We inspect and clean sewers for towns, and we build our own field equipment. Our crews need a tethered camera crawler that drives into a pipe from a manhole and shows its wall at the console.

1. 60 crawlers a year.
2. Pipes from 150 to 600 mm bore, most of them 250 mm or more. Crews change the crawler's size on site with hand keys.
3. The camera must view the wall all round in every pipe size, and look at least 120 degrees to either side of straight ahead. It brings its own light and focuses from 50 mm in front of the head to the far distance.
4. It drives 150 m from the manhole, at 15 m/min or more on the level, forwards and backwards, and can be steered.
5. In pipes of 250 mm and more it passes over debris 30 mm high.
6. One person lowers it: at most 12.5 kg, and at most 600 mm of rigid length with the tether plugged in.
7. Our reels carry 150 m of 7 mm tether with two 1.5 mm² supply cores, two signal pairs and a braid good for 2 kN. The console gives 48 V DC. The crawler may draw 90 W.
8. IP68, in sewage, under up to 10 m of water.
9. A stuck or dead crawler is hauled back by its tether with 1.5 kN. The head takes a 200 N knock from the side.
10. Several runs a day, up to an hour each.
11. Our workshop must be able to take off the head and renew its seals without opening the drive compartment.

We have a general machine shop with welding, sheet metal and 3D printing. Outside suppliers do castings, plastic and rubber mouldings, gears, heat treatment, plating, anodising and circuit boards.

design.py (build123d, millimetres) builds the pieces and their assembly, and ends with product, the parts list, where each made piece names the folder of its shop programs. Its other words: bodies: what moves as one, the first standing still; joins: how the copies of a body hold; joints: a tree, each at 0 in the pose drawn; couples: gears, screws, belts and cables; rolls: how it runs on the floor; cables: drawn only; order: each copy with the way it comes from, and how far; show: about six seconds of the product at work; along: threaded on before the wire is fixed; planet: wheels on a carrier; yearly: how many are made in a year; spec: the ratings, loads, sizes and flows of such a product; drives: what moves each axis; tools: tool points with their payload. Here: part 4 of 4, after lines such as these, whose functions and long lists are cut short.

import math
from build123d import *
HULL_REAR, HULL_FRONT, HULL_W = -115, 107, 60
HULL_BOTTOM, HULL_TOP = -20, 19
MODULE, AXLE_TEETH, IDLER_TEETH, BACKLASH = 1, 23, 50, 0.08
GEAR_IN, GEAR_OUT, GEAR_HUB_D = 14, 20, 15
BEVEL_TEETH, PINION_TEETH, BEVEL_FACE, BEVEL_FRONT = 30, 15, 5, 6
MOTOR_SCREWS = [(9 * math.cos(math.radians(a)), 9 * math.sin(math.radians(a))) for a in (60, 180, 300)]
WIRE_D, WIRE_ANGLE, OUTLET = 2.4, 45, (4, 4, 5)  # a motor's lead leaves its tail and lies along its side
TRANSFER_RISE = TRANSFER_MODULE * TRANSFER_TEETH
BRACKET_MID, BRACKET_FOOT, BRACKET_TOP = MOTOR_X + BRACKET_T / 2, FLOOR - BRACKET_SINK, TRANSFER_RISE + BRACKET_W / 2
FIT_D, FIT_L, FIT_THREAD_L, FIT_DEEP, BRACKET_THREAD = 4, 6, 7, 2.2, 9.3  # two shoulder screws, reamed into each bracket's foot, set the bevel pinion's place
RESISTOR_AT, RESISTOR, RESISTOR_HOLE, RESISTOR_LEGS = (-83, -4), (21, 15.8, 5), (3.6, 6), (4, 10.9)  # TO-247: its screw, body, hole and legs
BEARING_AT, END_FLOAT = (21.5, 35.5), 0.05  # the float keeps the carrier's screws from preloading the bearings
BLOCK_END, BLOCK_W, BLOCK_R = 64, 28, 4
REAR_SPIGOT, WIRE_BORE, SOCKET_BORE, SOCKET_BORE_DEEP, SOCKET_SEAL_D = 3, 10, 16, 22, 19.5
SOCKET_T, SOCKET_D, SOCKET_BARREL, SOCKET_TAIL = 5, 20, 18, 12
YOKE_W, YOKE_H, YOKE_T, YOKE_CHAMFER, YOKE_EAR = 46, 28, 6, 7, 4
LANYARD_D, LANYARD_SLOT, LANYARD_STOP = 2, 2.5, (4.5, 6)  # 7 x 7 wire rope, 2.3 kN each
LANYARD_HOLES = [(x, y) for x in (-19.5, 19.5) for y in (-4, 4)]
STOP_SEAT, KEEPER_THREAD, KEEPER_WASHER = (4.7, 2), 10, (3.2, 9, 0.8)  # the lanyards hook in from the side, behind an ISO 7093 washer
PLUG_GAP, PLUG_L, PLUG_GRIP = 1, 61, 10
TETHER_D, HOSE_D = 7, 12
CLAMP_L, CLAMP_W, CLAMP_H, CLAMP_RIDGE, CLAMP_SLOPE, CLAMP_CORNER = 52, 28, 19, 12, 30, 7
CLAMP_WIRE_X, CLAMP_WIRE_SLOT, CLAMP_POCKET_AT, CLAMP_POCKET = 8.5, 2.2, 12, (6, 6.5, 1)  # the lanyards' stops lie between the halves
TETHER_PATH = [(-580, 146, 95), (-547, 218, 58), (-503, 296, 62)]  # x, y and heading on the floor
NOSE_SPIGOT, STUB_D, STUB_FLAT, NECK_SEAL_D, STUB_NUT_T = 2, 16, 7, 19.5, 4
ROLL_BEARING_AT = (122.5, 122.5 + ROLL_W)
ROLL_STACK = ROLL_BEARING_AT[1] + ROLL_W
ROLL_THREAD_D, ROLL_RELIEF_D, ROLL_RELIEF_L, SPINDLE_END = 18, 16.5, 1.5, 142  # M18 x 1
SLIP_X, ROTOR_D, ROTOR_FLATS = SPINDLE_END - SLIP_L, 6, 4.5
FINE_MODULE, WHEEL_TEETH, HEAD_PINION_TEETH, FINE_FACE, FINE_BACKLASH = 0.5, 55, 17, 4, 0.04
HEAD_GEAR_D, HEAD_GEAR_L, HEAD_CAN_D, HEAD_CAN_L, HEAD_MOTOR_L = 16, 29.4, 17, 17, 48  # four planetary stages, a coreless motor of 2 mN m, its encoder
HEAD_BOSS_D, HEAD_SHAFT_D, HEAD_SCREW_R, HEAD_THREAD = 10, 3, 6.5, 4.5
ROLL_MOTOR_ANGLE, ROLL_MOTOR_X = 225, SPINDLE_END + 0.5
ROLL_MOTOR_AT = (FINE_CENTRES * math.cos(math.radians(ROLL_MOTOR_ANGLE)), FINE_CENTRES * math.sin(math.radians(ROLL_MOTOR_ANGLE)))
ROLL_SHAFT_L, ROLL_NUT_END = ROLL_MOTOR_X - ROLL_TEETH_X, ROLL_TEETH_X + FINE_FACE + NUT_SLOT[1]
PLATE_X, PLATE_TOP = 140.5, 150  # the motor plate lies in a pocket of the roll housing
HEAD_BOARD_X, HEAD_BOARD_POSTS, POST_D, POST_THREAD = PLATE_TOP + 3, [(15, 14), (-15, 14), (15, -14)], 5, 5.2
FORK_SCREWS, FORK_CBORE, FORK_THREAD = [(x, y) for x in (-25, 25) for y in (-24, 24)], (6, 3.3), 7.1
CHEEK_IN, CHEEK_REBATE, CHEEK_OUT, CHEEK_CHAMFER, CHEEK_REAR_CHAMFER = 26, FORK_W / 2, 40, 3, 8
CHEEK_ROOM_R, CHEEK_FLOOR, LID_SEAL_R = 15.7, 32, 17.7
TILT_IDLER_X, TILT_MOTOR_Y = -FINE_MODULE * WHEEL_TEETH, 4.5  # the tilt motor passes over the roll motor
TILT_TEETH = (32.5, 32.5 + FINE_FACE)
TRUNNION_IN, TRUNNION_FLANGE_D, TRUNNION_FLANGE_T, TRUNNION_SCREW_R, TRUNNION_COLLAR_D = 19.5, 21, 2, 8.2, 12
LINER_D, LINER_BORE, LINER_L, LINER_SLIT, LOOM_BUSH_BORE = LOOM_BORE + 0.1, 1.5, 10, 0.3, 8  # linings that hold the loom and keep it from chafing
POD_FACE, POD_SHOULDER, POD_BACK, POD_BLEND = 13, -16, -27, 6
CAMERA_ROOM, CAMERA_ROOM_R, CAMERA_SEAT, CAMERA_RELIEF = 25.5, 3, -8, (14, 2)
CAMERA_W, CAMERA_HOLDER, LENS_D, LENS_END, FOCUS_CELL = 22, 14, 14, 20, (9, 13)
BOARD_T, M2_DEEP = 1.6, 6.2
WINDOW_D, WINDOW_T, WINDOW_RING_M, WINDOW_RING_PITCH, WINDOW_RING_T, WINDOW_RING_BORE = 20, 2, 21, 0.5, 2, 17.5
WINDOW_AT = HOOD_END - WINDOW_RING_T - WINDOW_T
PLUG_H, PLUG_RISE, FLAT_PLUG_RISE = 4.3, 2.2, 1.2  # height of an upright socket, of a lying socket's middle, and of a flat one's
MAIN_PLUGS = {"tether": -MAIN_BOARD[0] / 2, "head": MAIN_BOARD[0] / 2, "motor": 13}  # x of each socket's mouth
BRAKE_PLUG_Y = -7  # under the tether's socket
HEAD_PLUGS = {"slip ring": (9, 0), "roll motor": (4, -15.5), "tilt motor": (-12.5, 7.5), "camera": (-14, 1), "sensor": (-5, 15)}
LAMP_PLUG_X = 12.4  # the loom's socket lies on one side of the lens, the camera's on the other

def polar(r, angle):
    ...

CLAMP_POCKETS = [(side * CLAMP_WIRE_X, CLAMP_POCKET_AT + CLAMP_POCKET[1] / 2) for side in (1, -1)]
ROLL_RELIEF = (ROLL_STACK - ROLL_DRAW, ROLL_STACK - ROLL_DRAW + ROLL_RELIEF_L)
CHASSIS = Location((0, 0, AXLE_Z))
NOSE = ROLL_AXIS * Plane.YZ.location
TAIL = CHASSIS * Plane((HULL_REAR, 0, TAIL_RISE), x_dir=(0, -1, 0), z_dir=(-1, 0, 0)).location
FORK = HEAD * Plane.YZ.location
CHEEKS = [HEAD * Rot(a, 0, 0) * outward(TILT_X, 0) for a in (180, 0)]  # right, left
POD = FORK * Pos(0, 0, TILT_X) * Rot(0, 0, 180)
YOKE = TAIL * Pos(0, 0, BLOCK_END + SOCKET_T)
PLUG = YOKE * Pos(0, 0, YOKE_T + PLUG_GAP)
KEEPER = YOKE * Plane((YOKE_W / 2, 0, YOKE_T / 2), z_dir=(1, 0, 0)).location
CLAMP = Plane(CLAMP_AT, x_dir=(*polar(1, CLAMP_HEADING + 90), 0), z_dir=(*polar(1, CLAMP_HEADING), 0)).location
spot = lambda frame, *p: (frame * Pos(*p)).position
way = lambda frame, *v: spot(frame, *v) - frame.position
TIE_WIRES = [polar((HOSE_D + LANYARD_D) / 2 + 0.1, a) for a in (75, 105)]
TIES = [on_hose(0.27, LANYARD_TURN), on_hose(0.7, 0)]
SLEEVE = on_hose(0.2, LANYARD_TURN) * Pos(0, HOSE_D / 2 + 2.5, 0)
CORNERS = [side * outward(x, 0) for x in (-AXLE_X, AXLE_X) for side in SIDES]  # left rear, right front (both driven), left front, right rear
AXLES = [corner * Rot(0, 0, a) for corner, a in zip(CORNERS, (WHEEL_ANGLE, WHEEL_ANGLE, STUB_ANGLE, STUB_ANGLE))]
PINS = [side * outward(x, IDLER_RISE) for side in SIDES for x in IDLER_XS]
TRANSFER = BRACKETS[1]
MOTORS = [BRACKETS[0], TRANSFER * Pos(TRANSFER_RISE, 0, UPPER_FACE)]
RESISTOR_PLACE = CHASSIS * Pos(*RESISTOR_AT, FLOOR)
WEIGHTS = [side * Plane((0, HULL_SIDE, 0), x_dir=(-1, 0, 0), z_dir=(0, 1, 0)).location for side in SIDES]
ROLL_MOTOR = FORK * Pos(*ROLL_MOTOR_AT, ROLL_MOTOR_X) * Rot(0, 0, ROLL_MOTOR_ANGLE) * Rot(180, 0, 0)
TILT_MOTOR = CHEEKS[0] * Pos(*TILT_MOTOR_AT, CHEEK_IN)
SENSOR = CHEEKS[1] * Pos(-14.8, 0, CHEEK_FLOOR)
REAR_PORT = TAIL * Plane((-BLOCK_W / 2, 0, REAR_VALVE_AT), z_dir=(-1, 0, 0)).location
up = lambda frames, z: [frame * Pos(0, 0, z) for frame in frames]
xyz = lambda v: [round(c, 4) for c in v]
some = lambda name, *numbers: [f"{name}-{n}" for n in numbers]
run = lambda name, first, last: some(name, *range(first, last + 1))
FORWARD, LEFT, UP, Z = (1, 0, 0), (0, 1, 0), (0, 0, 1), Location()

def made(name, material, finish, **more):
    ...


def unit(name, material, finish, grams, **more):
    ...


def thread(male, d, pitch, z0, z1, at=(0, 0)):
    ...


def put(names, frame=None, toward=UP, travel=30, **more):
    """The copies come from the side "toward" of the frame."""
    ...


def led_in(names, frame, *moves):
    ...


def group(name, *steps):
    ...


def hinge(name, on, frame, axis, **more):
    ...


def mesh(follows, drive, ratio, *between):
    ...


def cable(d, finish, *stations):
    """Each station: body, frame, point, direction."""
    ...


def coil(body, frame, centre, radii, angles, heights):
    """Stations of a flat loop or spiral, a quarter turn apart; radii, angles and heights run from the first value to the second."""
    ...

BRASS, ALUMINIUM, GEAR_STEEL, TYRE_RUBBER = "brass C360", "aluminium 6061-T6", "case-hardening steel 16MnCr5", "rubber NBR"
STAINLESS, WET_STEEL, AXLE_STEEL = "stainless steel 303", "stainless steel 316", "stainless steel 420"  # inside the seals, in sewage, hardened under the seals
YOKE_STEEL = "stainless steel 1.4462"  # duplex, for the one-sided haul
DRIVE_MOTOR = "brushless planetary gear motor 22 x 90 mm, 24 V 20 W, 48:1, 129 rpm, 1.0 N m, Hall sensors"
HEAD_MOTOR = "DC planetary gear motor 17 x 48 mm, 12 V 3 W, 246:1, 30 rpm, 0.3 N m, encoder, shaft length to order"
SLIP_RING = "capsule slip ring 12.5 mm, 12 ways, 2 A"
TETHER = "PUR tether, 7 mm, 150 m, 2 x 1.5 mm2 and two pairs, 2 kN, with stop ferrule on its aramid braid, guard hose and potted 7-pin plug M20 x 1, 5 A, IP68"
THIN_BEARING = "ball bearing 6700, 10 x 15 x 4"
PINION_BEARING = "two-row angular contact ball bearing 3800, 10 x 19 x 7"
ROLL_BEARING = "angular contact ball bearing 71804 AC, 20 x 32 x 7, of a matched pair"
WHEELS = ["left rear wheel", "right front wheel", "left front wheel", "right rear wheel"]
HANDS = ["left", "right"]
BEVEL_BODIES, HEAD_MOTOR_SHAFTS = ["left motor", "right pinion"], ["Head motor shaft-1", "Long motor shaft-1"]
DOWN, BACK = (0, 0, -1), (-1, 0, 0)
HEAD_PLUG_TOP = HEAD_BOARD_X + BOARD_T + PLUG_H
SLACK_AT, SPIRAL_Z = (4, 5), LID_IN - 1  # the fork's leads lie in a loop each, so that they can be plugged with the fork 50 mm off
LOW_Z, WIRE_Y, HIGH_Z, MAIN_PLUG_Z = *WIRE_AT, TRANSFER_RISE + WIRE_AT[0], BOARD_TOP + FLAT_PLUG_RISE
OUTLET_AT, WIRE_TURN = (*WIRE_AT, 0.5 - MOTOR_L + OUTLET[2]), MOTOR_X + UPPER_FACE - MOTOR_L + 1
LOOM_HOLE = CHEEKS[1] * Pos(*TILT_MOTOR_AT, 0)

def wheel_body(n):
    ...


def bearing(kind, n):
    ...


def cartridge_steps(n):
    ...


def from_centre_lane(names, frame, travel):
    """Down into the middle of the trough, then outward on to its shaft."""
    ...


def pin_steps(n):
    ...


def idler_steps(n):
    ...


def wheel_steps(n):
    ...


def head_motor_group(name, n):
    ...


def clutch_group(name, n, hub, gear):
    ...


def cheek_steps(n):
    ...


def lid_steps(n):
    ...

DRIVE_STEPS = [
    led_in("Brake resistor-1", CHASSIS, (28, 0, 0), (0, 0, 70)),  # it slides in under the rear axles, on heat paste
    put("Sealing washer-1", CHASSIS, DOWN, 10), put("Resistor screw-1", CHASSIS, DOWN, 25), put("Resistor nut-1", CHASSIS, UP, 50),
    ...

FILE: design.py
POD_GROUP = group(
    "pod", put("Pod housing-1"), put("Drive trunnion-1", CHEEKS[0]), put(run("Pan screw M2", 4, 6), CHEEKS[0]), put("Thrust washer-1", CHEEKS[0]),
    put("Trunnion O-ring-1", CHEEKS[1]), put("Loom trunnion-1", CHEEKS[1]), put(run("Pan screw M2", 7, 9), CHEEKS[1]), put("Thrust washer-2", CHEEKS[1]),
    put("Camera-1", POD, UP, 40), put(some("Board screw", 5, 6), POD, UP, 45),
    put("Hood seat-1", POD), put("Lamp board-1", POD), put(some("Lamp screw", 1, 2), POD), put("Dome O-ring-1", POD),  # the loom is led through the trunnion and plugged in first
    group("hood", put("Lens hood-1"), put("Hood O-ring-1", POD), put("Window O-ring-1", POD), put("Window-1", POD), put("Window ring-1", POD)),
    group("dome", put("Light dome-1"), put("@hood", POD, DOWN)), put("@dome", POD),
    put("Pod bezel-1", POD), put(run("Bezel screw", 1, 4), POD), put("Loom liner-1", CHEEKS[1]),
)
FORK_GROUP = group(
    "fork", put("Fork block-1"),
    group(
        "drive cheek", *cheek_steps(1), put("Stop pin-1", CHEEKS[0], DOWN, 15), put("Tilt idler pin-1", CHEEKS[0]),
        head_motor_group("tilt motor", 2), put("@tilt motor", CHEEKS[0], DOWN), put(some("Tilt motor screw", 1, 2), CHEEKS[0]),
    ),
    put("Cheek O-ring-1", CHEEKS[0]), put("@drive cheek", CHEEKS[0], UP, 60), put(run("Countersunk screw", 17, 19), CHEEKS[0]),
    POD_GROUP, put("@pod", CHEEKS[1], UP, 80),
    group("loom cheek", *cheek_steps(2), put("Angle sensor-1", CHEEKS[1]), put("Loom bush-1", CHEEKS[1])),
    put("Cheek O-ring-2", CHEEKS[1]), put("@loom cheek", CHEEKS[1]), put(run("Countersunk screw", 20, 22), CHEEKS[1]),
    clutch_group("tilt clutch", 2, "Tilt hub-1", "Tilt gear-1"), put("Tilt idler-1", CHEEKS[0]), put("@tilt clutch", CHEEKS[0]), put("Hub circlip-1", CHEEKS[0]),
    group("magnet", put("Magnet carrier-1"), put("Tilt magnet-1", CHEEKS[1], UP, 10)), put("@magnet", CHEEKS[1]), put("Axle circlip-5", CHEEKS[1]),
    *lid_steps(1), *lid_steps(2), put(["Fill valve-2", "Purge plug-1"], FORK, LEFT), put("Fork O-ring-1", FORK, DOWN, 15),
)
NOSE_GROUP = group(
    "nose", put("Nose plate-1"), put("Small O-ring-2", NOSE, UP, 10),
    group("spindle", put("Roll spindle-1"), put(["Slip ring-1", "Slip ring rotor-1"], NOSE), put("Set screw M3-1", NOSE, FORWARD)),
    put("@spindle", NOSE), put("Spindle nut-1", NOSE, DOWN, 15), put("End O-ring-1", NOSE, DOWN, 10),
)
HEAD_STEPS = [
    group(
        "collar", put("Roll housing-1"), put("Roll seal O-ring-2", FORK), put("Roll seal-2", FORK), put("Roll seal O-ring-1", FORK, DOWN, 15), put("Roll seal-1", FORK, DOWN, 15),
        put(bearing("Roll", 1), FORK), put(bearing("Roll", 2), FORK),
    ),
    put("@collar", FORK, UP, 50), put("Roll shim-1", FORK), clutch_group("roll clutch", 1, "Roll nut-1", "Roll gear-1"), put("@roll clutch", NOSE),
    group(
        "roll drive", put("Roll motor plate-1"), head_motor_group("roll motor", 1), put("@roll motor", FORK), put(some("Roll motor screw", 1, 2), FORK, DOWN),
    ),
    put("@roll drive", FORK), put(run("Plate screw", 1, 4), FORK, UP, 60), put("Head board-1", FORK, UP, 50), put(run("Pan screw M2", 1, 3), FORK, UP, 50),
    FORK_GROUP, put("@fork", FORK, UP, 60),  # the fork's leads are plugged in before it slides home
    *[led_in(f"Fork screw-{n}", FORK, (0, 0, -17), (x, y, 0)) for n, (x, y) in enumerate(FORK_SCREWS, 1)],  # the head is turned until the driver clears the hull
]
TETHER_GROUP = group(
    "tether", put("Tether clamp-1"), put(["Plug-1", "Tether end-1"], CLAMP, LEFT), put(some("Lanyard stop", 3, 4), CLAMP, LEFT),
    put("Clamp saddle-1", CLAMP, LEFT), put(run("Saddle screw", 1, 4), CLAMP, LEFT),
)

product = {
    "name": "Pipe inspection camera crawler",
    "yearly": 60,
    "pieces": {
        **made("Hull", BRASS, "brass"), **made("Cover", BRASS, "brass"), **made("Side weight", BRASS, "brass"),
        **made("Nose plate", BRASS, "brass"), **made("Rear block", BRASS, "brass"), **made("Tow yoke", YOKE_STEEL, "stainless steel"),
        **made("Tether clamp", ALUMINIUM, "aluminium"), **made("Clamp saddle", ALUMINIUM, "aluminium"),
        **made("Motor bracket", ALUMINIUM, "aluminium"), **made("Transfer bracket", ALUMINIUM, "aluminium"), **made("Transfer plate", ALUMINIUM, "aluminium"),
        **made("Transfer gear", GEAR_STEEL, "steel"), **made("Transfer pinion", GEAR_STEEL, "steel"), **made("Axle carrier", BRASS, "brass"),
        **made("Drive axle", AXLE_STEEL, "stainless steel"), **made("Stub axle", AXLE_STEEL, "stainless steel"), **made("Axle spacer", STAINLESS, "stainless steel"),
        **made("Axle gear", GEAR_STEEL, "steel"), **made("Idler", GEAR_STEEL, "steel"), **made("Idler pin", WET_STEEL, "stainless steel"),
        **made("Spacer hub", ALUMINIUM, "aluminium"), **made("Hub washer", WET_STEEL, "stainless steel"), **made("Small wheel", BRASS, "brass"),
        **made("Wheel disc", ALUMINIUM, "aluminium"), **made("Tyre", TYRE_RUBBER, "black rubber"),
        **made("Roll spindle", WET_STEEL, "stainless steel", threads=[thread(True, ROLL_THREAD_D, 1, ROLL_RELIEF[1], SPINDLE_END)]),
        **made("Roll nut", STAINLESS, "stainless steel", threads=[thread(False, ROLL_THREAD_D, 1, ROLL_STACK, ROLL_NUT_END)]),
        **made("Roll gear", BRASS, "brass"), **made("Head pinion", STAINLESS, "stainless steel"),
        **made("Roll housing", ALUMINIUM, "aluminium"), **made("Roll motor plate", ALUMINIUM, "aluminium"), **made("Fork block", ALUMINIUM, "aluminium"),

        **made("Cheek", ALUMINIUM, "aluminium"), **made("Cheek cover", ALUMINIUM, "aluminium"),
        **made("Drive trunnion", WET_STEEL, "stainless steel"), **made("Loom trunnion", WET_STEEL, "stainless steel"),
        **made("Tilt hub", STAINLESS, "stainless steel"), **made("Tilt gear", STAINLESS, "stainless steel"), **made("Tilt idler", BRASS, "brass"),
        **made("Magnet carrier", BRASS, "brass"),
        **made("Pod housing", ALUMINIUM, "aluminium"), **made("Pod bezel", ALUMINIUM, "aluminium"), **made("Hood seat", ALUMINIUM, "aluminium"),
        **made("Light dome", "acrylic", "clear"), **made("Lens hood", ALUMINIUM, "black anodised"),
        **made("Main board", "FR4", "green plastic"), **made("Head board", "FR4", "green plastic"), **made("Lamp board", "FR4", "white plastic"),
        **{name: {"bought": size, "finish": "stainless steel"} for name, size in {
            "Cover screw": "ISO7380 M3x12", "Button screw": "ISO7380 M3x10", "Screw M4x12": "ISO4762 M4x12", "Socket screw": "ISO4762 M3x16",
            "Saddle screw": "ISO4762 M3x10", "Drive motor screw": "ISO10642 M2.5x6", "Countersunk screw": "ISO10642 M3x8",
            "Axle screw": "ISO7380 M5x10", "Wheel screw": "ISO4762 M5x30", "Board screw": "ISO7045 M2.5x6", "Plate screw": "ISO4762 M2.5x10",
            "Roll motor screw": "ISO4762 M1.6x5", "Tilt motor screw": "ISO4762 M1.6x10", "Pan screw M2": "ISO7045 M2x6", "Fork screw": "ISO4762 M3x12",
            "Bezel screw": "ISO7045 M2.5x10", "Set screw M3": "ISO4026 M3x3", "Dowel": "ISO2338 2x6", "Tilt idler pin": "ISO2338 4x8",
            "Stop pin": "ISO2338 3x8", "Upper motor screw": "ISO10642 M2.5x10", "Resistor screw": "ISO7380 M3x16", "Resistor nut": "ISO4032 M3", "Lamp screw": "ISO7045 M2x10",
        }.items()},
        **{name: {"bought": size} for name, size in {
            "E-clip": "DIN6799 5", "End O-ring": "ORING 23x1.5", "Small O-ring": "ORING 18x1.5", "Carrier O-ring": "ORING 30x1.5",
            "Trunnion O-ring": "ORING 9.5x1.5", "Window O-ring": "ORING 17x1", "Dome O-ring": "ORING 40x1.5", "Pin O-ring": "ORING 5.5x1", "Roll seal O-ring": "ORING 26.7x1.78",
            "Axle bearing outer": "BEARING 6901", "Axle bearing inner": "BEARING 6901",
        }.items()},
        "Small tyre": unit("O-ring 60 x 7, NBR", "rubber NBR", "black rubber", 10),  # drawn as stretched into its groove
        "Hood O-ring": unit("O-ring 21.5 x 1.5, NBR", "rubber NBR", "black rubber", 0.15),
        "Keeper washer": unit("large washer ISO 7093 3.2 x 9 x 0.8, A4", WET_STEEL, "stainless steel", 0.35),
        "Thrust washer": unit("PTFE thrust washer 10.2 x 14 x 0.5", "PTFE", "white plastic", 0.08),
        "Sealing washer": unit("bonded seal M3, 3.6 x 7.5 x 1, stainless steel and nitrile", "stainless steel 316", "stainless steel", 0.2),
        "Bracket seal": unit("bonded seal M4, 4.5 x 8 x 1, stainless steel and nitrile", WET_STEEL, "stainless steel", 0.2),
        "Bracket screw": unit("shoulder screw 4 x 6, M3, A4", WET_STEEL, "stainless steel", 1.7, threads=[thread(True, 3, 0.5, -FIT_L - 1.5, -FIT_L - FIT_THREAD_L)]),
        "Axle shim": unit("shim ring 10 x 16 x 0.5, steel, DIN 988", "steel strip, cold rolled", "steel", 0.48),
        "Carrier shim": unit("shim ring 17 x 24 x 0.2, steel, DIN 988", "steel strip, cold rolled", "steel", 0.35),
        "Roll shim": unit("shim ring 29.5 x 31.9 x 0.3, for a bearing's outer ring", "steel strip, cold rolled", "steel", 0.27),
        "Tolerance ring": unit("tolerance ring 22 x 3, stainless strip 0.2, as slip clutch of 1.6 N m", "spring steel", "stainless steel", 0.35, flexible=True),
        "Brake resistor": unit("power resistor TO-247, 22 ohm, 100 W on a heat sink, insulated base", "epoxy", "black plastic", 6),
        **{name: unit("flat braided lacing tape 4 x 0.3, nylon", "PA6", "white plastic", 0.1, flexible=True) for name in ("Lacing", "Lower lacing")},
        "Cover O-ring": unit("O-ring 160 x 2, NBR", "rubber NBR", "black rubber", 2),
        "Fork O-ring": unit("O-ring 54 x 1.5, NBR", "rubber NBR", "black rubber", 0.4),
        "Cheek O-ring": unit("O-ring 35 x 1.5, NBR", "rubber NBR", "black rubber", 0.25),
        "Cheek cover O-ring": unit("O-ring 65 x 1.5, NBR", "rubber NBR", "black rubber", 0.5),
        "Cheek cover screw": unit("countersunk cross-recess screw ISO 7046 M3 x 8, A2", "stainless steel 304", "stainless steel", 0.5, threads=[thread(True, 3, 0.5, -1.3, -8)]),
        "Long key": unit("parallel key DIN6885 A 3 x 3 x 14, A4", "stainless steel 316", "stainless steel", 0.9),
        "Short key": unit("parallel key DIN6885 A 3 x 3 x 6", "steel C45", "steel", 0.4),
        "Axle circlip": unit("shaft circlip DIN 471 10 x 1, groove 9.6 x 1.1", "spring steel", "blackened steel", 0.43, flexible=True),
        "Hub circlip": unit("shaft circlip DIN 471 6 x 0.7, groove 5.7 x 0.8", "spring steel", "blackened steel", 0.13, flexible=True),
        "Idler bush": unit("sintered bronze bush 6 x 10 x 6", "sintered bronze", "bronze", 2),
        "Axle seal": unit("X-ring AS568-016, 15.6 x 1.78, NBR 80, for turning shafts to 10 bar", "rubber NBR", "black rubber", 0.17),
        "Roll seal": unit("rotary glide ring for a 25 mm shaft, filled PTFE, double-acting, groove 29.9 x 2.2", "PTFE", "black plastic", 0.33, flexible=True),
        "Tilt seal": unit("X-ring AS568-013, 10.82 x 1.78, NBR 80, for turning shafts to 10 bar", "rubber NBR", "black rubber", 0.12),
        "Pinion bearing outer": unit(PINION_BEARING, "bearing steel 100Cr6", "steel", 4.5),
        "Pinion bearing inner": unit(PINION_BEARING, "bearing steel 100Cr6", "steel", 3.5),
        "Roll bearing outer": unit(ROLL_BEARING, "bearing steel 100Cr6", "steel", 12),
        "Roll bearing inner": unit(ROLL_BEARING, "bearing steel 100Cr6", "steel", 6),
        **{f"{kind} bearing {ring}": unit(THIN_BEARING, "bearing steel 100Cr6", "steel", grams) for kind in ("Tilt", "Transfer") for ring, grams in (("outer", 1), ("inner", 0.8))},
        "Spindle nut": unit("slotted ring nut M16 x 1", "stainless steel 304", "stainless steel", 3.4, threads=[thread(False, STUB_D, 1, 0, STUB_NUT_T)]),
        "Window ring": unit(
            "retaining ring for optics, M21 x 0.5", WET_STEEL, "blackened steel", 1.6, threads=[thread(True, WINDOW_RING_M, WINDOW_RING_PITCH, 0, WINDOW_RING_T)],
        ),
        "Bevel wheel": unit("straight bevel gear, module 1, 30 teeth, 2:1, case-hardened 60 HRC, bore 10 with keyway", GEAR_STEEL, "blackened steel", 17),
        "Bevel pinion": unit("straight bevel pinion, module 1, 15 teeth, 2:1, case-hardened 60 HRC, hub 10 m5, D-bore 6", GEAR_STEEL, "blackened steel", 7),
        "Drive motor": unit(DRIVE_MOTOR, "steel", "steel", 185, threads=[thread(False, 2.5, 0.45, 0, -6, at) for at in MOTOR_SCREWS]),
        "Drive motor shaft": unit(DRIVE_MOTOR, "steel", "steel", 5),
        "Head motor": unit(HEAD_MOTOR, "steel", "steel", 50, threads=[thread(False, 1.6, 0.35, 0, -HEAD_THREAD, (0, y)) for y in (-HEAD_SCREW_R, HEAD_SCREW_R)]),
        "Head motor shaft": unit(HEAD_MOTOR, "steel", "steel", 0.5),
        "Long motor shaft": unit(HEAD_MOTOR, "steel", "steel", 0.7),
        "Slip ring": unit(SLIP_RING, "ABS", "black plastic", 6),
        "Slip ring rotor": unit(SLIP_RING, "ABS", "black plastic", 2),
        "Tilt magnet": unit("ring magnet 21 x 18 x 1.5, magnetised across", "neodymium", "nickel", 1),
        "Angle sensor": unit("off-axis magnetic angle sensor module, 3.3 V, 12 bit", "FR4", "black plastic", 0.5),
        "Loom liner": unit("slit silicone cable bush 7.7 x 1.5 x 10", "silicone", "white rubber", 0.5),
        "Loom bush": unit("nylon bush 8 x 10 x 6", "PA6", "white plastic", 0.2),
        "Camera": unit("autofocus board camera 22 x 22, 12 V 1.5 W, 2.8 mm liquid lens, 10 mm to infinity, focus also by serial line", "FR4", "black plastic", 13),
        "Window": unit("sapphire window 20 x 2", "glass", "clear", 2.5),
        "Fill valve": unit("nitrogen fill valve M5 with sealing ring", "stainless steel 316", "blackened steel", 1.2, threads=[thread(True, 5, 0.8, 0, -5)]),
        "Purge plug": unit("screw plug M5 with sealing ring", "stainless steel 316", "blackened steel", 1.6, threads=[thread(True, 5, 0.8, 0, -5)]),
        "Socket": unit(
            "circular flange socket, 7 pins, 5 A, M20 x 1, IP68", "aluminium", "#3a3c36 paint", 22,
            threads=[thread(True, SOCKET_D, 1, SOCKET_T + YOKE_T, SOCKET_T + SOCKET_BARREL)],
        ),
        "Plug": unit(TETHER, "aluminium", "#55584c paint", 45, threads=[thread(False, SOCKET_D, 1, 0, SOCKET_BARREL - YOKE_T - PLUG_GAP)]),
        "Tether end": unit(TETHER, "TPU", "#8f9094 rubber", 55, flexible=True),
        "Lanyard sleeve": unit("swage sleeve for 2 mm wire rope", "copper", "copper", 2),
        "Lanyard stop": unit("swage stop for 2 mm wire rope", WET_STEEL, "stainless steel", 0.6),
        "Cable tie": unit("cable tie 4.8 x 200, nylon, 220 N", "PA6", "black plastic", 0.6, flexible=True),
    },
    "bodies": {
        "hull": ["Hull-1"],
        **{name: wheel_body(n) for n, name in enumerate(WHEELS, 1)},
        **{f"{hand} idler {k}": [f"Idler-{3 * h + k}", f"Idler bush-{3 * h + k}"] for h, hand in enumerate(HANDS) for k in (1, 2, 3)},
        "left motor": ["Drive motor shaft-1", "Bevel pinion-1", "Pinion bearing inner-1"],
        "right pinion": ["Transfer gear-1", "Transfer bearing inner-1", "Bevel pinion-2", "Pinion bearing inner-2"],
        "right motor": ["Drive motor shaft-2", "Transfer pinion-1", "Transfer bearing inner-2"],
        "head roll": [
            "Roll housing-1", "Roll shim-1", "Roll motor plate-1", "Slip ring rotor-1", "Head board-1", "Fork block-1", "Fork O-ring-1",
            "Tilt idler pin-1", "Angle sensor-1", "Loom bush-1", "Fill valve-2", "Purge plug-1", "Stop pin-1", *run("Pan screw M2", 1, 3), *run("Fork screw", 1, 4),
            *run("Plate screw", 1, 4), *run("Countersunk screw", 17, 22), *run("Cheek cover screw", 1, 12),
            *[f"{name}-{n}" for n in (1, 2) for name in (
                "Roll bearing outer", "Roll seal", "Roll seal O-ring", "Head motor", "Roll motor screw", "Tilt motor screw", "Cheek", "Cheek O-ring", "Cheek cover",
                "Cheek cover O-ring", "Tilt bearing outer", "Tilt seal",
            )],
        ],
        **{name: [HEAD_MOTOR_SHAFTS[n - 1], f"Head pinion-{n}"] for n, name in enumerate(("roll pinion", "tilt pinion"), 1)},
        "tilt idler": ["Tilt idler-1"],
        "tilt": [
            "Pod housing-1", "Camera-1", "Lamp board-1", "Lens hood-1", "Dome O-ring-1", "Light dome-1", "Window-1", "Pod bezel-1", *run("Bezel screw", 1, 4),
            "Drive trunnion-1", "Loom trunnion-1", "Trunnion O-ring-1", *run("Tilt bearing inner", 1, 2), *run("Pan screw M2", 4, 9), "Hood seat-1", *run("Lamp screw", 1, 2),
            "Tilt hub-1", "Tolerance ring-2", "Tilt gear-1", "Hub circlip-1", "Magnet carrier-1", "Tilt magnet-1", "Axle circlip-5",
            *run("Board screw", 5, 6), "Loom liner-1", "Hood O-ring-1", "Window O-ring-1", "Window ring-1", *run("Thrust washer", 1, 2),
        ],
    },
    "joins": [
        *[[f"Idler pin-{n}", "Hull-1", "press"] for n in range(1, 7)], *[[f"Idler bush-{n}", f"Idler-{n}", "press"] for n in range(1, 7)],
        *[[f"Dowel-{n}", into, "press"] for n, into in enumerate(["Hull-1", "Hull-1", "Transfer bracket-1", "Transfer bracket-1"], 1)],
        *[[f"Tyre-{n}", f"Wheel disc-{n}", "overmould"] for n in range(1, 5)],
        *[[f"{piece}-{n}", f"{into}-{n}", "press"] for n in (1, 2) for piece, into in (("Tilt bearing outer", "Cheek"), ("Pinion bearing inner", "Bevel pinion"))],
        ["Pinion bearing outer-1", "Motor bracket-1", "press"], ["Pinion bearing outer-2", "Transfer bracket-1", "press"],
        ["Transfer bearing outer-1", "Transfer plate-1", "press"], ["Transfer bearing outer-2", "Transfer bracket-1", "press"],
        *[[f"Tolerance ring-{n}", f"{other}-1", "press"] for n, pair in enumerate((("Roll nut", "Roll gear"), ("Tilt hub", "Tilt gear")), 1) for other in pair],
        *[[f"Head pinion-{n}", shaft, "glue"] for n, shaft in enumerate(HEAD_MOTOR_SHAFTS, 1)],
        ["Tilt idler pin-1", "Cheek-1", "press"], ["Stop pin-1", "Cheek-1", "press"], ["Loom liner-1", "Loom trunnion-1", "press"],
        ["Tilt magnet-1", "Magnet carrier-1", "glue"], ["Angle sensor-1", "Cheek-2", "glue"], ["Loom bush-1", "Cheek-2", "glue"],
        *[[f"{band}-{n}", around, "tie"] for n in (1, 2) for band, around in (("Cable tie", "Tether end-1"), ("Lacing", "Drive motor-2"), ("Lower lacing", "Drive motor-1"))],
    ],
    "joints": [
        *[hinge(name, "hull", frame, LEFT) for name, frame in zip(WHEELS, up(CORNERS, BEARING_AT[1]))],
        *[hinge(f"{hand} idler {k + 1}", "hull", PINS[3 * h + k] * Pos(0, 0, GEAR_IN), LEFT) for h, hand in enumerate(HANDS) for k in range(3)],
        *[hinge(f"{hand} motor", "hull", frame, BACK) for hand, frame in zip(HANDS, MOTORS)], hinge("right pinion", "hull", TRANSFER, BACK),
        hinge("head roll", "hull", NOSE * Pos(0, 0, ROLL_BEARING_AT[1]), FORWARD),
        hinge("roll pinion", "head roll", ROLL_MOTOR, FORWARD),
        hinge("tilt", "head roll", POD, way(CHEEKS[0], *UP), range=[-135, 135]),
        hinge("tilt idler", "head roll", CHEEKS[0] * Pos(TILT_IDLER_X, 0, TILT_TEETH[0]), way(CHEEKS[0], *UP)),
        hinge("tilt pinion", "head roll", TILT_MOTOR, way(CHEEKS[0], *UP)),
    ],
    "couples": [
        *[couple for h, hand in enumerate(HANDS) for couple in (
            mesh(BEVEL_BODIES[h], WHEELS[h], BEVEL_TEETH / PINION_TEETH, f"Bevel pinion-{h + 1}", f"Bevel wheel-{h + 1}"),
            mesh(f"{hand} idler 1", WHEELS[h], -AXLE_TEETH / IDLER_TEETH, f"Idler-{3 * h + 1}", f"Axle gear-{h + 1}"),
            mesh(f"{hand} idler 2", f"{hand} idler 1", -1, f"Idler-{3 * h + 2}", f"Idler-{3 * h + 1}"),
            mesh(f"{hand} idler 3", f"{hand} idler 2", -1, f"Idler-{3 * h + 3}", f"Idler-{3 * h + 2}"),
            mesh(WHEELS[h + 2], f"{hand} idler 3", -IDLER_TEETH / AXLE_TEETH, f"Axle gear-{h + 3}", f"Idler-{3 * h + 3}"),
        )],
        mesh("right motor", "right pinion", -1, "Transfer pinion-1", "Transfer gear-1"),
        mesh("roll pinion", "head roll", WHEEL_TEETH / HEAD_PINION_TEETH, "Head pinion-1", "Roll gear-1") | {"planet": True},
        mesh("tilt idler", "tilt", -1, "Tilt idler-1", "Tilt gear-1"),
        mesh("tilt pinion", "tilt idler", -WHEEL_TEETH / HEAD_PINION_TEETH, "Head pinion-2", "Tilt idler-1"),
    ],
    "rolls": {"along": list(FORWARD), "wheels": [[name, f"Tyre-{n}"] for n, name in enumerate(WHEELS, 1)]},
    "drives": [
        *[{"joint": WHEELS[n - 1], "by": [f"Drive motor-{n}", f"Drive motor shaft-{n}"], "rated": 1.87, "peak": 3.0, "speed": 387, "brake": False} for n in (1, 2)],
        {"joint": "head roll", "by": ["Head motor-1", "Head motor shaft-1"], "rated": 0.9, "peak": 1.25, "speed": 55, "brake": False},
        {"joint": "tilt", "by": ["Head motor-2", "Long motor shaft-1"], "rated": 0.85, "peak": 1.2, "speed": 55, "brake": False},
    ],
    "tools": [{"on": "Window-1", "at": xyz(spot(POD, 0, 0, WINDOW_AT + WINDOW_T)), "payload_kg": 0}],  # the camera is all that it carries
    # Rails: 48 V, 6 A from the console, whose latching stop button cuts it, and with it all drives. The tether's loop has 4 ohm: at the peak of 87 W
    #   it carries 2.2 A and leaves 39 V at fuse F1 (3 A) and surge diode D1 of the main board. 24 V, 3.5 A from converter U1. The main board's 3.3 V, 0.15 A
    #   comes from the 24 V rail, so the crawler still drives with its head shorted. 12 V from U9 feeds the head alone, behind resettable fuse F2 (holds 1.1 A);
    #   the head board makes its own 3.3 V, 0.1 A, and feeds the pod's loom through its resettable fuse F1 (holds 0.5 A).
    # Left and right drive motor (24 V, 0.9 A, 1.4 A peak) and their Hall sensors: bridges U4 and U5 of the main board, plugs J3 and J4, a lead each.
    # Head: 12 V, RS-485 and video from plug J2 of the main board, through the slip ring, to plug J1 of the head board. U10 of the main board drives the video pair.
    #   A TVS array guards the RS-485 pair at each of its sockets: D5 and D6 of the main board, D1 of the head board.
    # Roll and tilt motor (12 V, 0.27 A, 0.36 A peak) and their encoders: bridges U3 and U4 of the head board, plugs J2 and J3, a flat lead each.
    # Tilt angle sensor: plug J5 of the head board. Roll angle: accelerometer U6 of the head board. Pressure sensor (30 bar), inclinometer: on the main board.
    # Lamps (12 V, 0.2 A, dimmed by Q1), camera (12 V, 0.13 A) and its focus line: plug J4 of the head board (seven ways, where the motors have six; it passes the
    #   left cheek's bush lengthwise), loom through that cheek and its trunnion to the lamp board, lead from there to the camera.
    # No brakes: the bridges hold the wheels, and with the supply cut the crawler hangs on its tether. Hauled back, the motors feed the 24 V rail; above 26.4 V
    #   comparator U11 and Q1 of the main board switch the brake resistor (1.2 A, 32 W; plug J5, two wires) across it. No fan: brackets and resistor heat the hull.
    # Hull and head are filled with nitrogen at 1 bar, which balances 10 m of water and shows a leak; the X-rings seal both ways.
    "cables": [
        cable(TETHER_D, "#a9a39f rubber", ("hull", CLAMP, (0, 0, CLAMP_L + 4), UP), *[("hull", Z, (x, y, TETHER_D / 2), (*polar(1, a), 0)) for x, y, a in TETHER_PATH]),
        *[cable(
            LANYARD_D, "stainless steel", ("hull", YOKE, (*hole, STOP_SEAT[1] - YOKE_EAR - LANYARD_STOP[1]), UP), ("hull", YOKE, (*hole, YOKE_T + 2), UP),
            ("hull", SLEEVE, (wire[0], 0, 0), UP), *[("hull", tie, (*wire, 0), UP) for tie in TIES], ("hull", CLAMP, (x, 0, -2), UP),
            ("hull", CLAMP, (x, 0, CLAMP_POCKET_AT + LANYARD_STOP[1]), UP),
        ) for hole, wire, (x, _) in zip(LANYARD_HOLES[2:], TIE_WIRES, CLAMP_POCKETS)],
        cable(
            3, "black rubber", ("hull", TAIL, (0, 0, BLOCK_END - SOCKET_TAIL), DOWN), ("hull", TAIL, (0, 0, -REAR_SPIGOT), DOWN),
            ("hull", CHASSIS, (MAIN_PLUGS["tether"] - 11, 0, HULL_TOP), UP), ("hull", CHASSIS, (MAIN_PLUGS["tether"], 0, MAIN_PLUG_Z), FORWARD),
        ),
        cable(  # back along the left motor, round the right motor's tail and forward along its shoulder
            WIRE_D, "black rubber", ("hull", MOTORS[0], OUTLET_AT, UP), ("hull", CHASSIS, (WIRE_TURN, WIRE_Y, LOW_Z), BACK),
            ("hull", CHASSIS, (WIRE_TURN - TRANSFER_RISE / 2, WIRE_Y, (LOW_Z + HIGH_Z) / 2), UP), *[("hull", CHASSIS, (x, WIRE_Y, HIGH_Z), FORWARD) for x in (WIRE_TURN, -1)],
            ("hull", CHASSIS, (6.5, 1.5, BRACKET_TOP), (0, -1, 0.3)), ("hull", CHASSIS, (-1, -4, MAIN_PLUG_Z), BACK), ("hull", CHASSIS, (-MAIN_PLUGS["motor"], 0, MAIN_PLUG_Z), BACK),
        ),
        cable(
            WIRE_D, "black rubber", ("hull", MOTORS[1], OUTLET_AT, UP), ("hull", CHASSIS, (-16, -WIRE_Y, HIGH_Z), FORWARD),
            ("hull", CHASSIS, (-5, -3.5, BRACKET_TOP - 0.8), (1, 0.6, 0.3)), ("hull", CHASSIS, (6, 0, MAIN_PLUG_Z), FORWARD), ("hull", CHASSIS, (MAIN_PLUGS["motor"], 0, MAIN_PLUG_Z), FORWARD),
        ),
        *[cable(
            1.2, "red plastic", ("hull", RESISTOR_PLACE, (RESISTOR_HOLE[1] - RESISTOR[0] - RESISTOR_LEGS[0], side * RESISTOR_LEGS[1] / 2, RESISTOR[2] / 2), BACK),
            ("hull", CHASSIS, (MAIN_PLUGS["tether"] - 17, BRAKE_PLUG_Y + 2.5 * side, -6), UP), ("hull", CHASSIS, (MAIN_PLUGS["tether"] - 12, BRAKE_PLUG_Y + 0.75 * side, HULL_TOP + 3), UP),
            ("hull", CHASSIS, (MAIN_PLUGS["tether"], BRAKE_PLUG_Y + 0.75 * side, BRACKET_TOP - FLAT_PLUG_RISE), FORWARD),
        ) for side in (1, -1)],
        cable(
            2.4, "black rubber", ("hull", CHASSIS, (MAIN_PLUGS["head"], 0, BRACKET_TOP - PLUG_RISE), FORWARD), ("hull", CHASSIS, (MAIN_PLUGS["head"] + 7.5, 0, HULL_TOP), DOWN),
            ("hull", NOSE, (0, 0, HULL_FRONT), UP), ("hull", NOSE, (0, 0, SLIP_X), UP),
        ),
        cable(2, "black rubber", ("head roll", FORK, (0, 0, PLATE_TOP), UP), ("head roll", FORK, (*HEAD_PLUGS["slip ring"], HEAD_BOARD_X + BOARD_T + PLUG_RISE), FORWARD)),
        cable(
            1, "grey plastic", ("head roll", FORK, (ROLL_MOTOR_AT[0] + HEAD_GEAR_D / 2, ROLL_MOTOR_AT[1], ROLL_MOTOR_X + HEAD_MOTOR_L - 1), FORWARD),
            ("head roll", FORK, (HEAD_PLUGS["roll motor"][0], -14, 177), DOWN), ("head roll", FORK, (*HEAD_PLUGS["roll motor"], HEAD_PLUG_TOP), DOWN),
        ),
        cable(
            1, "grey plastic", ("head roll", TILT_MOTOR, (-HEAD_GEAR_D / 2, 0, 1 - HEAD_MOTOR_L), BACK),
            *coil("head roll", FORK, SLACK_AT, (9, 9), (90, 450), (170, 167)), ("head roll", FORK, (*HEAD_PLUGS["tilt motor"], HEAD_PLUG_TOP), DOWN),
        ),
        cable(  # two loose turns under the left cover wind and unwind as the pod tilts
            1.5, "black rubber", ("head roll", FORK, (*HEAD_PLUGS["camera"], HEAD_PLUG_TOP), UP), *coil("head roll", FORK, SLACK_AT, (11.5, 11.5), (-90, 270), (162.5, 167)),
            ("head roll", FORK, (13, -7.5, 173), (1, 0, 1.2)), ("head roll", LOOM_HOLE, (-1.5, 2, CHEEK_IN - 3), UP),
            ("head roll", LOOM_HOLE, (-1.5, 2, CHEEK_FLOOR - 1), UP), ("head roll", LOOM_HOLE, (4.5, 2, SPIRAL_Z), FORWARD),
            *coil("head roll", CHEEKS[1], (0, 0), (13.5, 7.5), (90, -630), (SPIRAL_Z, SPIRAL_Z)), ("head roll", CHEEKS[1], (3, 4, SPIRAL_Z), (0, -1, -0.1)),
            ("tilt", CHEEKS[1], (0, 0, TRUNNION_IN + TRUNNION_FLANGE_T + LINER_L), DOWN), ("tilt", POD, (-LAMP_PLUG_X - 4.5, 0, 0), FORWARD),
            ("tilt", POD, (-LAMP_PLUG_X, 0, POD_FACE - PLUG_H), UP),
        ),
        cable(
            1, "grey plastic", ("head roll", FORK, (*HEAD_PLUGS["sensor"], HEAD_PLUG_TOP), UP), *coil("head roll", FORK, SLACK_AT, (13.5, 13.5), (180, 630), (164, 170)),
            ("head roll", FORK, (12, -9.5, 177), (1, 0.2, 1)), ("head roll", LOOM_HOLE, (1, 1.5, CHEEK_IN - 4), UP), ("head roll", LOOM_HOLE, (1, 1.5, CHEEK_REBATE + 1), UP),
            ("head roll", LOOM_HOLE, (5.5, 0, CHEEK_FLOOR + 2), FORWARD), ("head roll", SENSOR, (-3.5, 0, 1.2), FORWARD),
        ),
        cable(  # one turn round the lens, so that it can be plugged with the lamp board off
            1.2, "red plastic", ("tilt", POD, (CAMERA_HOLDER / 2 + 1.5, 0, CAMERA_SEAT + BOARD_T + 9), UP), *coil("tilt", POD, (0, 0), (8, 8), (45, 315), (5.5, 5.5)),
            ("tilt", POD, (LAMP_PLUG_X, 0, POD_FACE - PLUG_H), UP),
        ),
    ],
    # Gears and seals are greased; every screw, set screw and nut goes in with medium threadlocker. The shims are chosen so that each bevel pair has its backlash.
    "order": [
        put("Hull-1"), *[step for n in range(1, 7) for step in pin_steps(n)], put(some("Dowel", 1, 2), CHASSIS),
        NOSE_GROUP, put("@nose", NOSE), put(run("Button screw", 1, 4), NOSE), *HEAD_STEPS,
        *[step for n in range(1, 5) for step in cartridge_steps(n)], *[step for n in range(1, 7) for step in idler_steps(n)],
        *[step for n in (3, 4) for step in (from_centre_lane(f"Axle gear-{n}", AXLES[n - 1], 11), from_centre_lane(f"Axle circlip-{n}", AXLES[n - 1], 5))],
        *[from_centre_lane(f"{name}-{n}", AXLES[n - 1], travel) for n in (1, 2) for name, travel in (("Axle gear", 19), ("Bevel wheel", 11.5))],
        *[from_centre_lane(name, AXLES[n - 1], 5) for n in (1, 2) for name in (f"Axle shim-{n + 4}", f"Axle circlip-{n}")],
        *DRIVE_STEPS, put("Main board-1", CHASSIS), put(run("Board screw", 1, 4), CHASSIS),
        group("tail", put("Rear block-1"), put("End O-ring-2", TAIL, DOWN, 10), put("Fill valve-1", REAR_PORT)), put("@tail", TAIL), put(run("Button screw", 5, 8), TAIL, UP, 80),
        put("Small O-ring-1", TAIL), put("Socket-1", TAIL), put("Tow yoke-1", TAIL), put(run("Socket screw", 1, 4), TAIL),
        put("Cover O-ring-1", CHASSIS), put("Cover-1", CHASSIS), put(run("Cover screw", 1, 4), CHASSIS),
        *[step for n in (1, 2) for step in (put(f"Side weight-{n}", WEIGHTS[n - 1]), put(run("Screw M4x12", 2 * n - 1, 2 * n), WEIGHTS[n - 1]))],
        *[step for n in range(1, 5) for step in wheel_steps(n)],
        TETHER_GROUP, put("@tether", PLUG), led_in(some("Lanyard stop", 1, 2), YOKE, (0, 0, -3), (20, 0, 0)),
        put("Keeper washer-1", KEEPER), put("Button screw-9", KEEPER), put("Lanyard sleeve-1", SLEEVE, LEFT),
        put(some("Cable tie", 1, 2), in_place="tied"),
    ],
    "show": [
        {"light": True, "seconds": 0.4}, {"move": {"roll": 220}, "seconds": 1.6}, {"move": {"tilt": -80}, "seconds": 1},
        {"move": {"head roll": 360}, "seconds": 2.2}, {"move": {"tilt": 80}, "seconds": 1.2}, {"move": {"tilt": 0}, "seconds": 0.8},
    ],
    "spec": {
        "grams": 11400, "volts": 48, "watts": 90, "ip": 68,
        "loads": [
            {"on": "Tow yoke-1", "newtons": 1500, "way": list(BACK), "at": xyz(spot(YOKE, LANYARD_HOLES[2][0], 0, -YOKE_EAR))},  # hauled back by its tether
            {"on": "Cheek-1", "newtons": 200, "way": list(DOWN), "at": xyz(spot(CHEEKS[0], 0, 0, CHEEK_FLOOR))},  # a knock on the head
            {"in": "Hull-1", "bar": 1}, {"in": "Fork block-1", "bar": 1},
        ],
    },
}
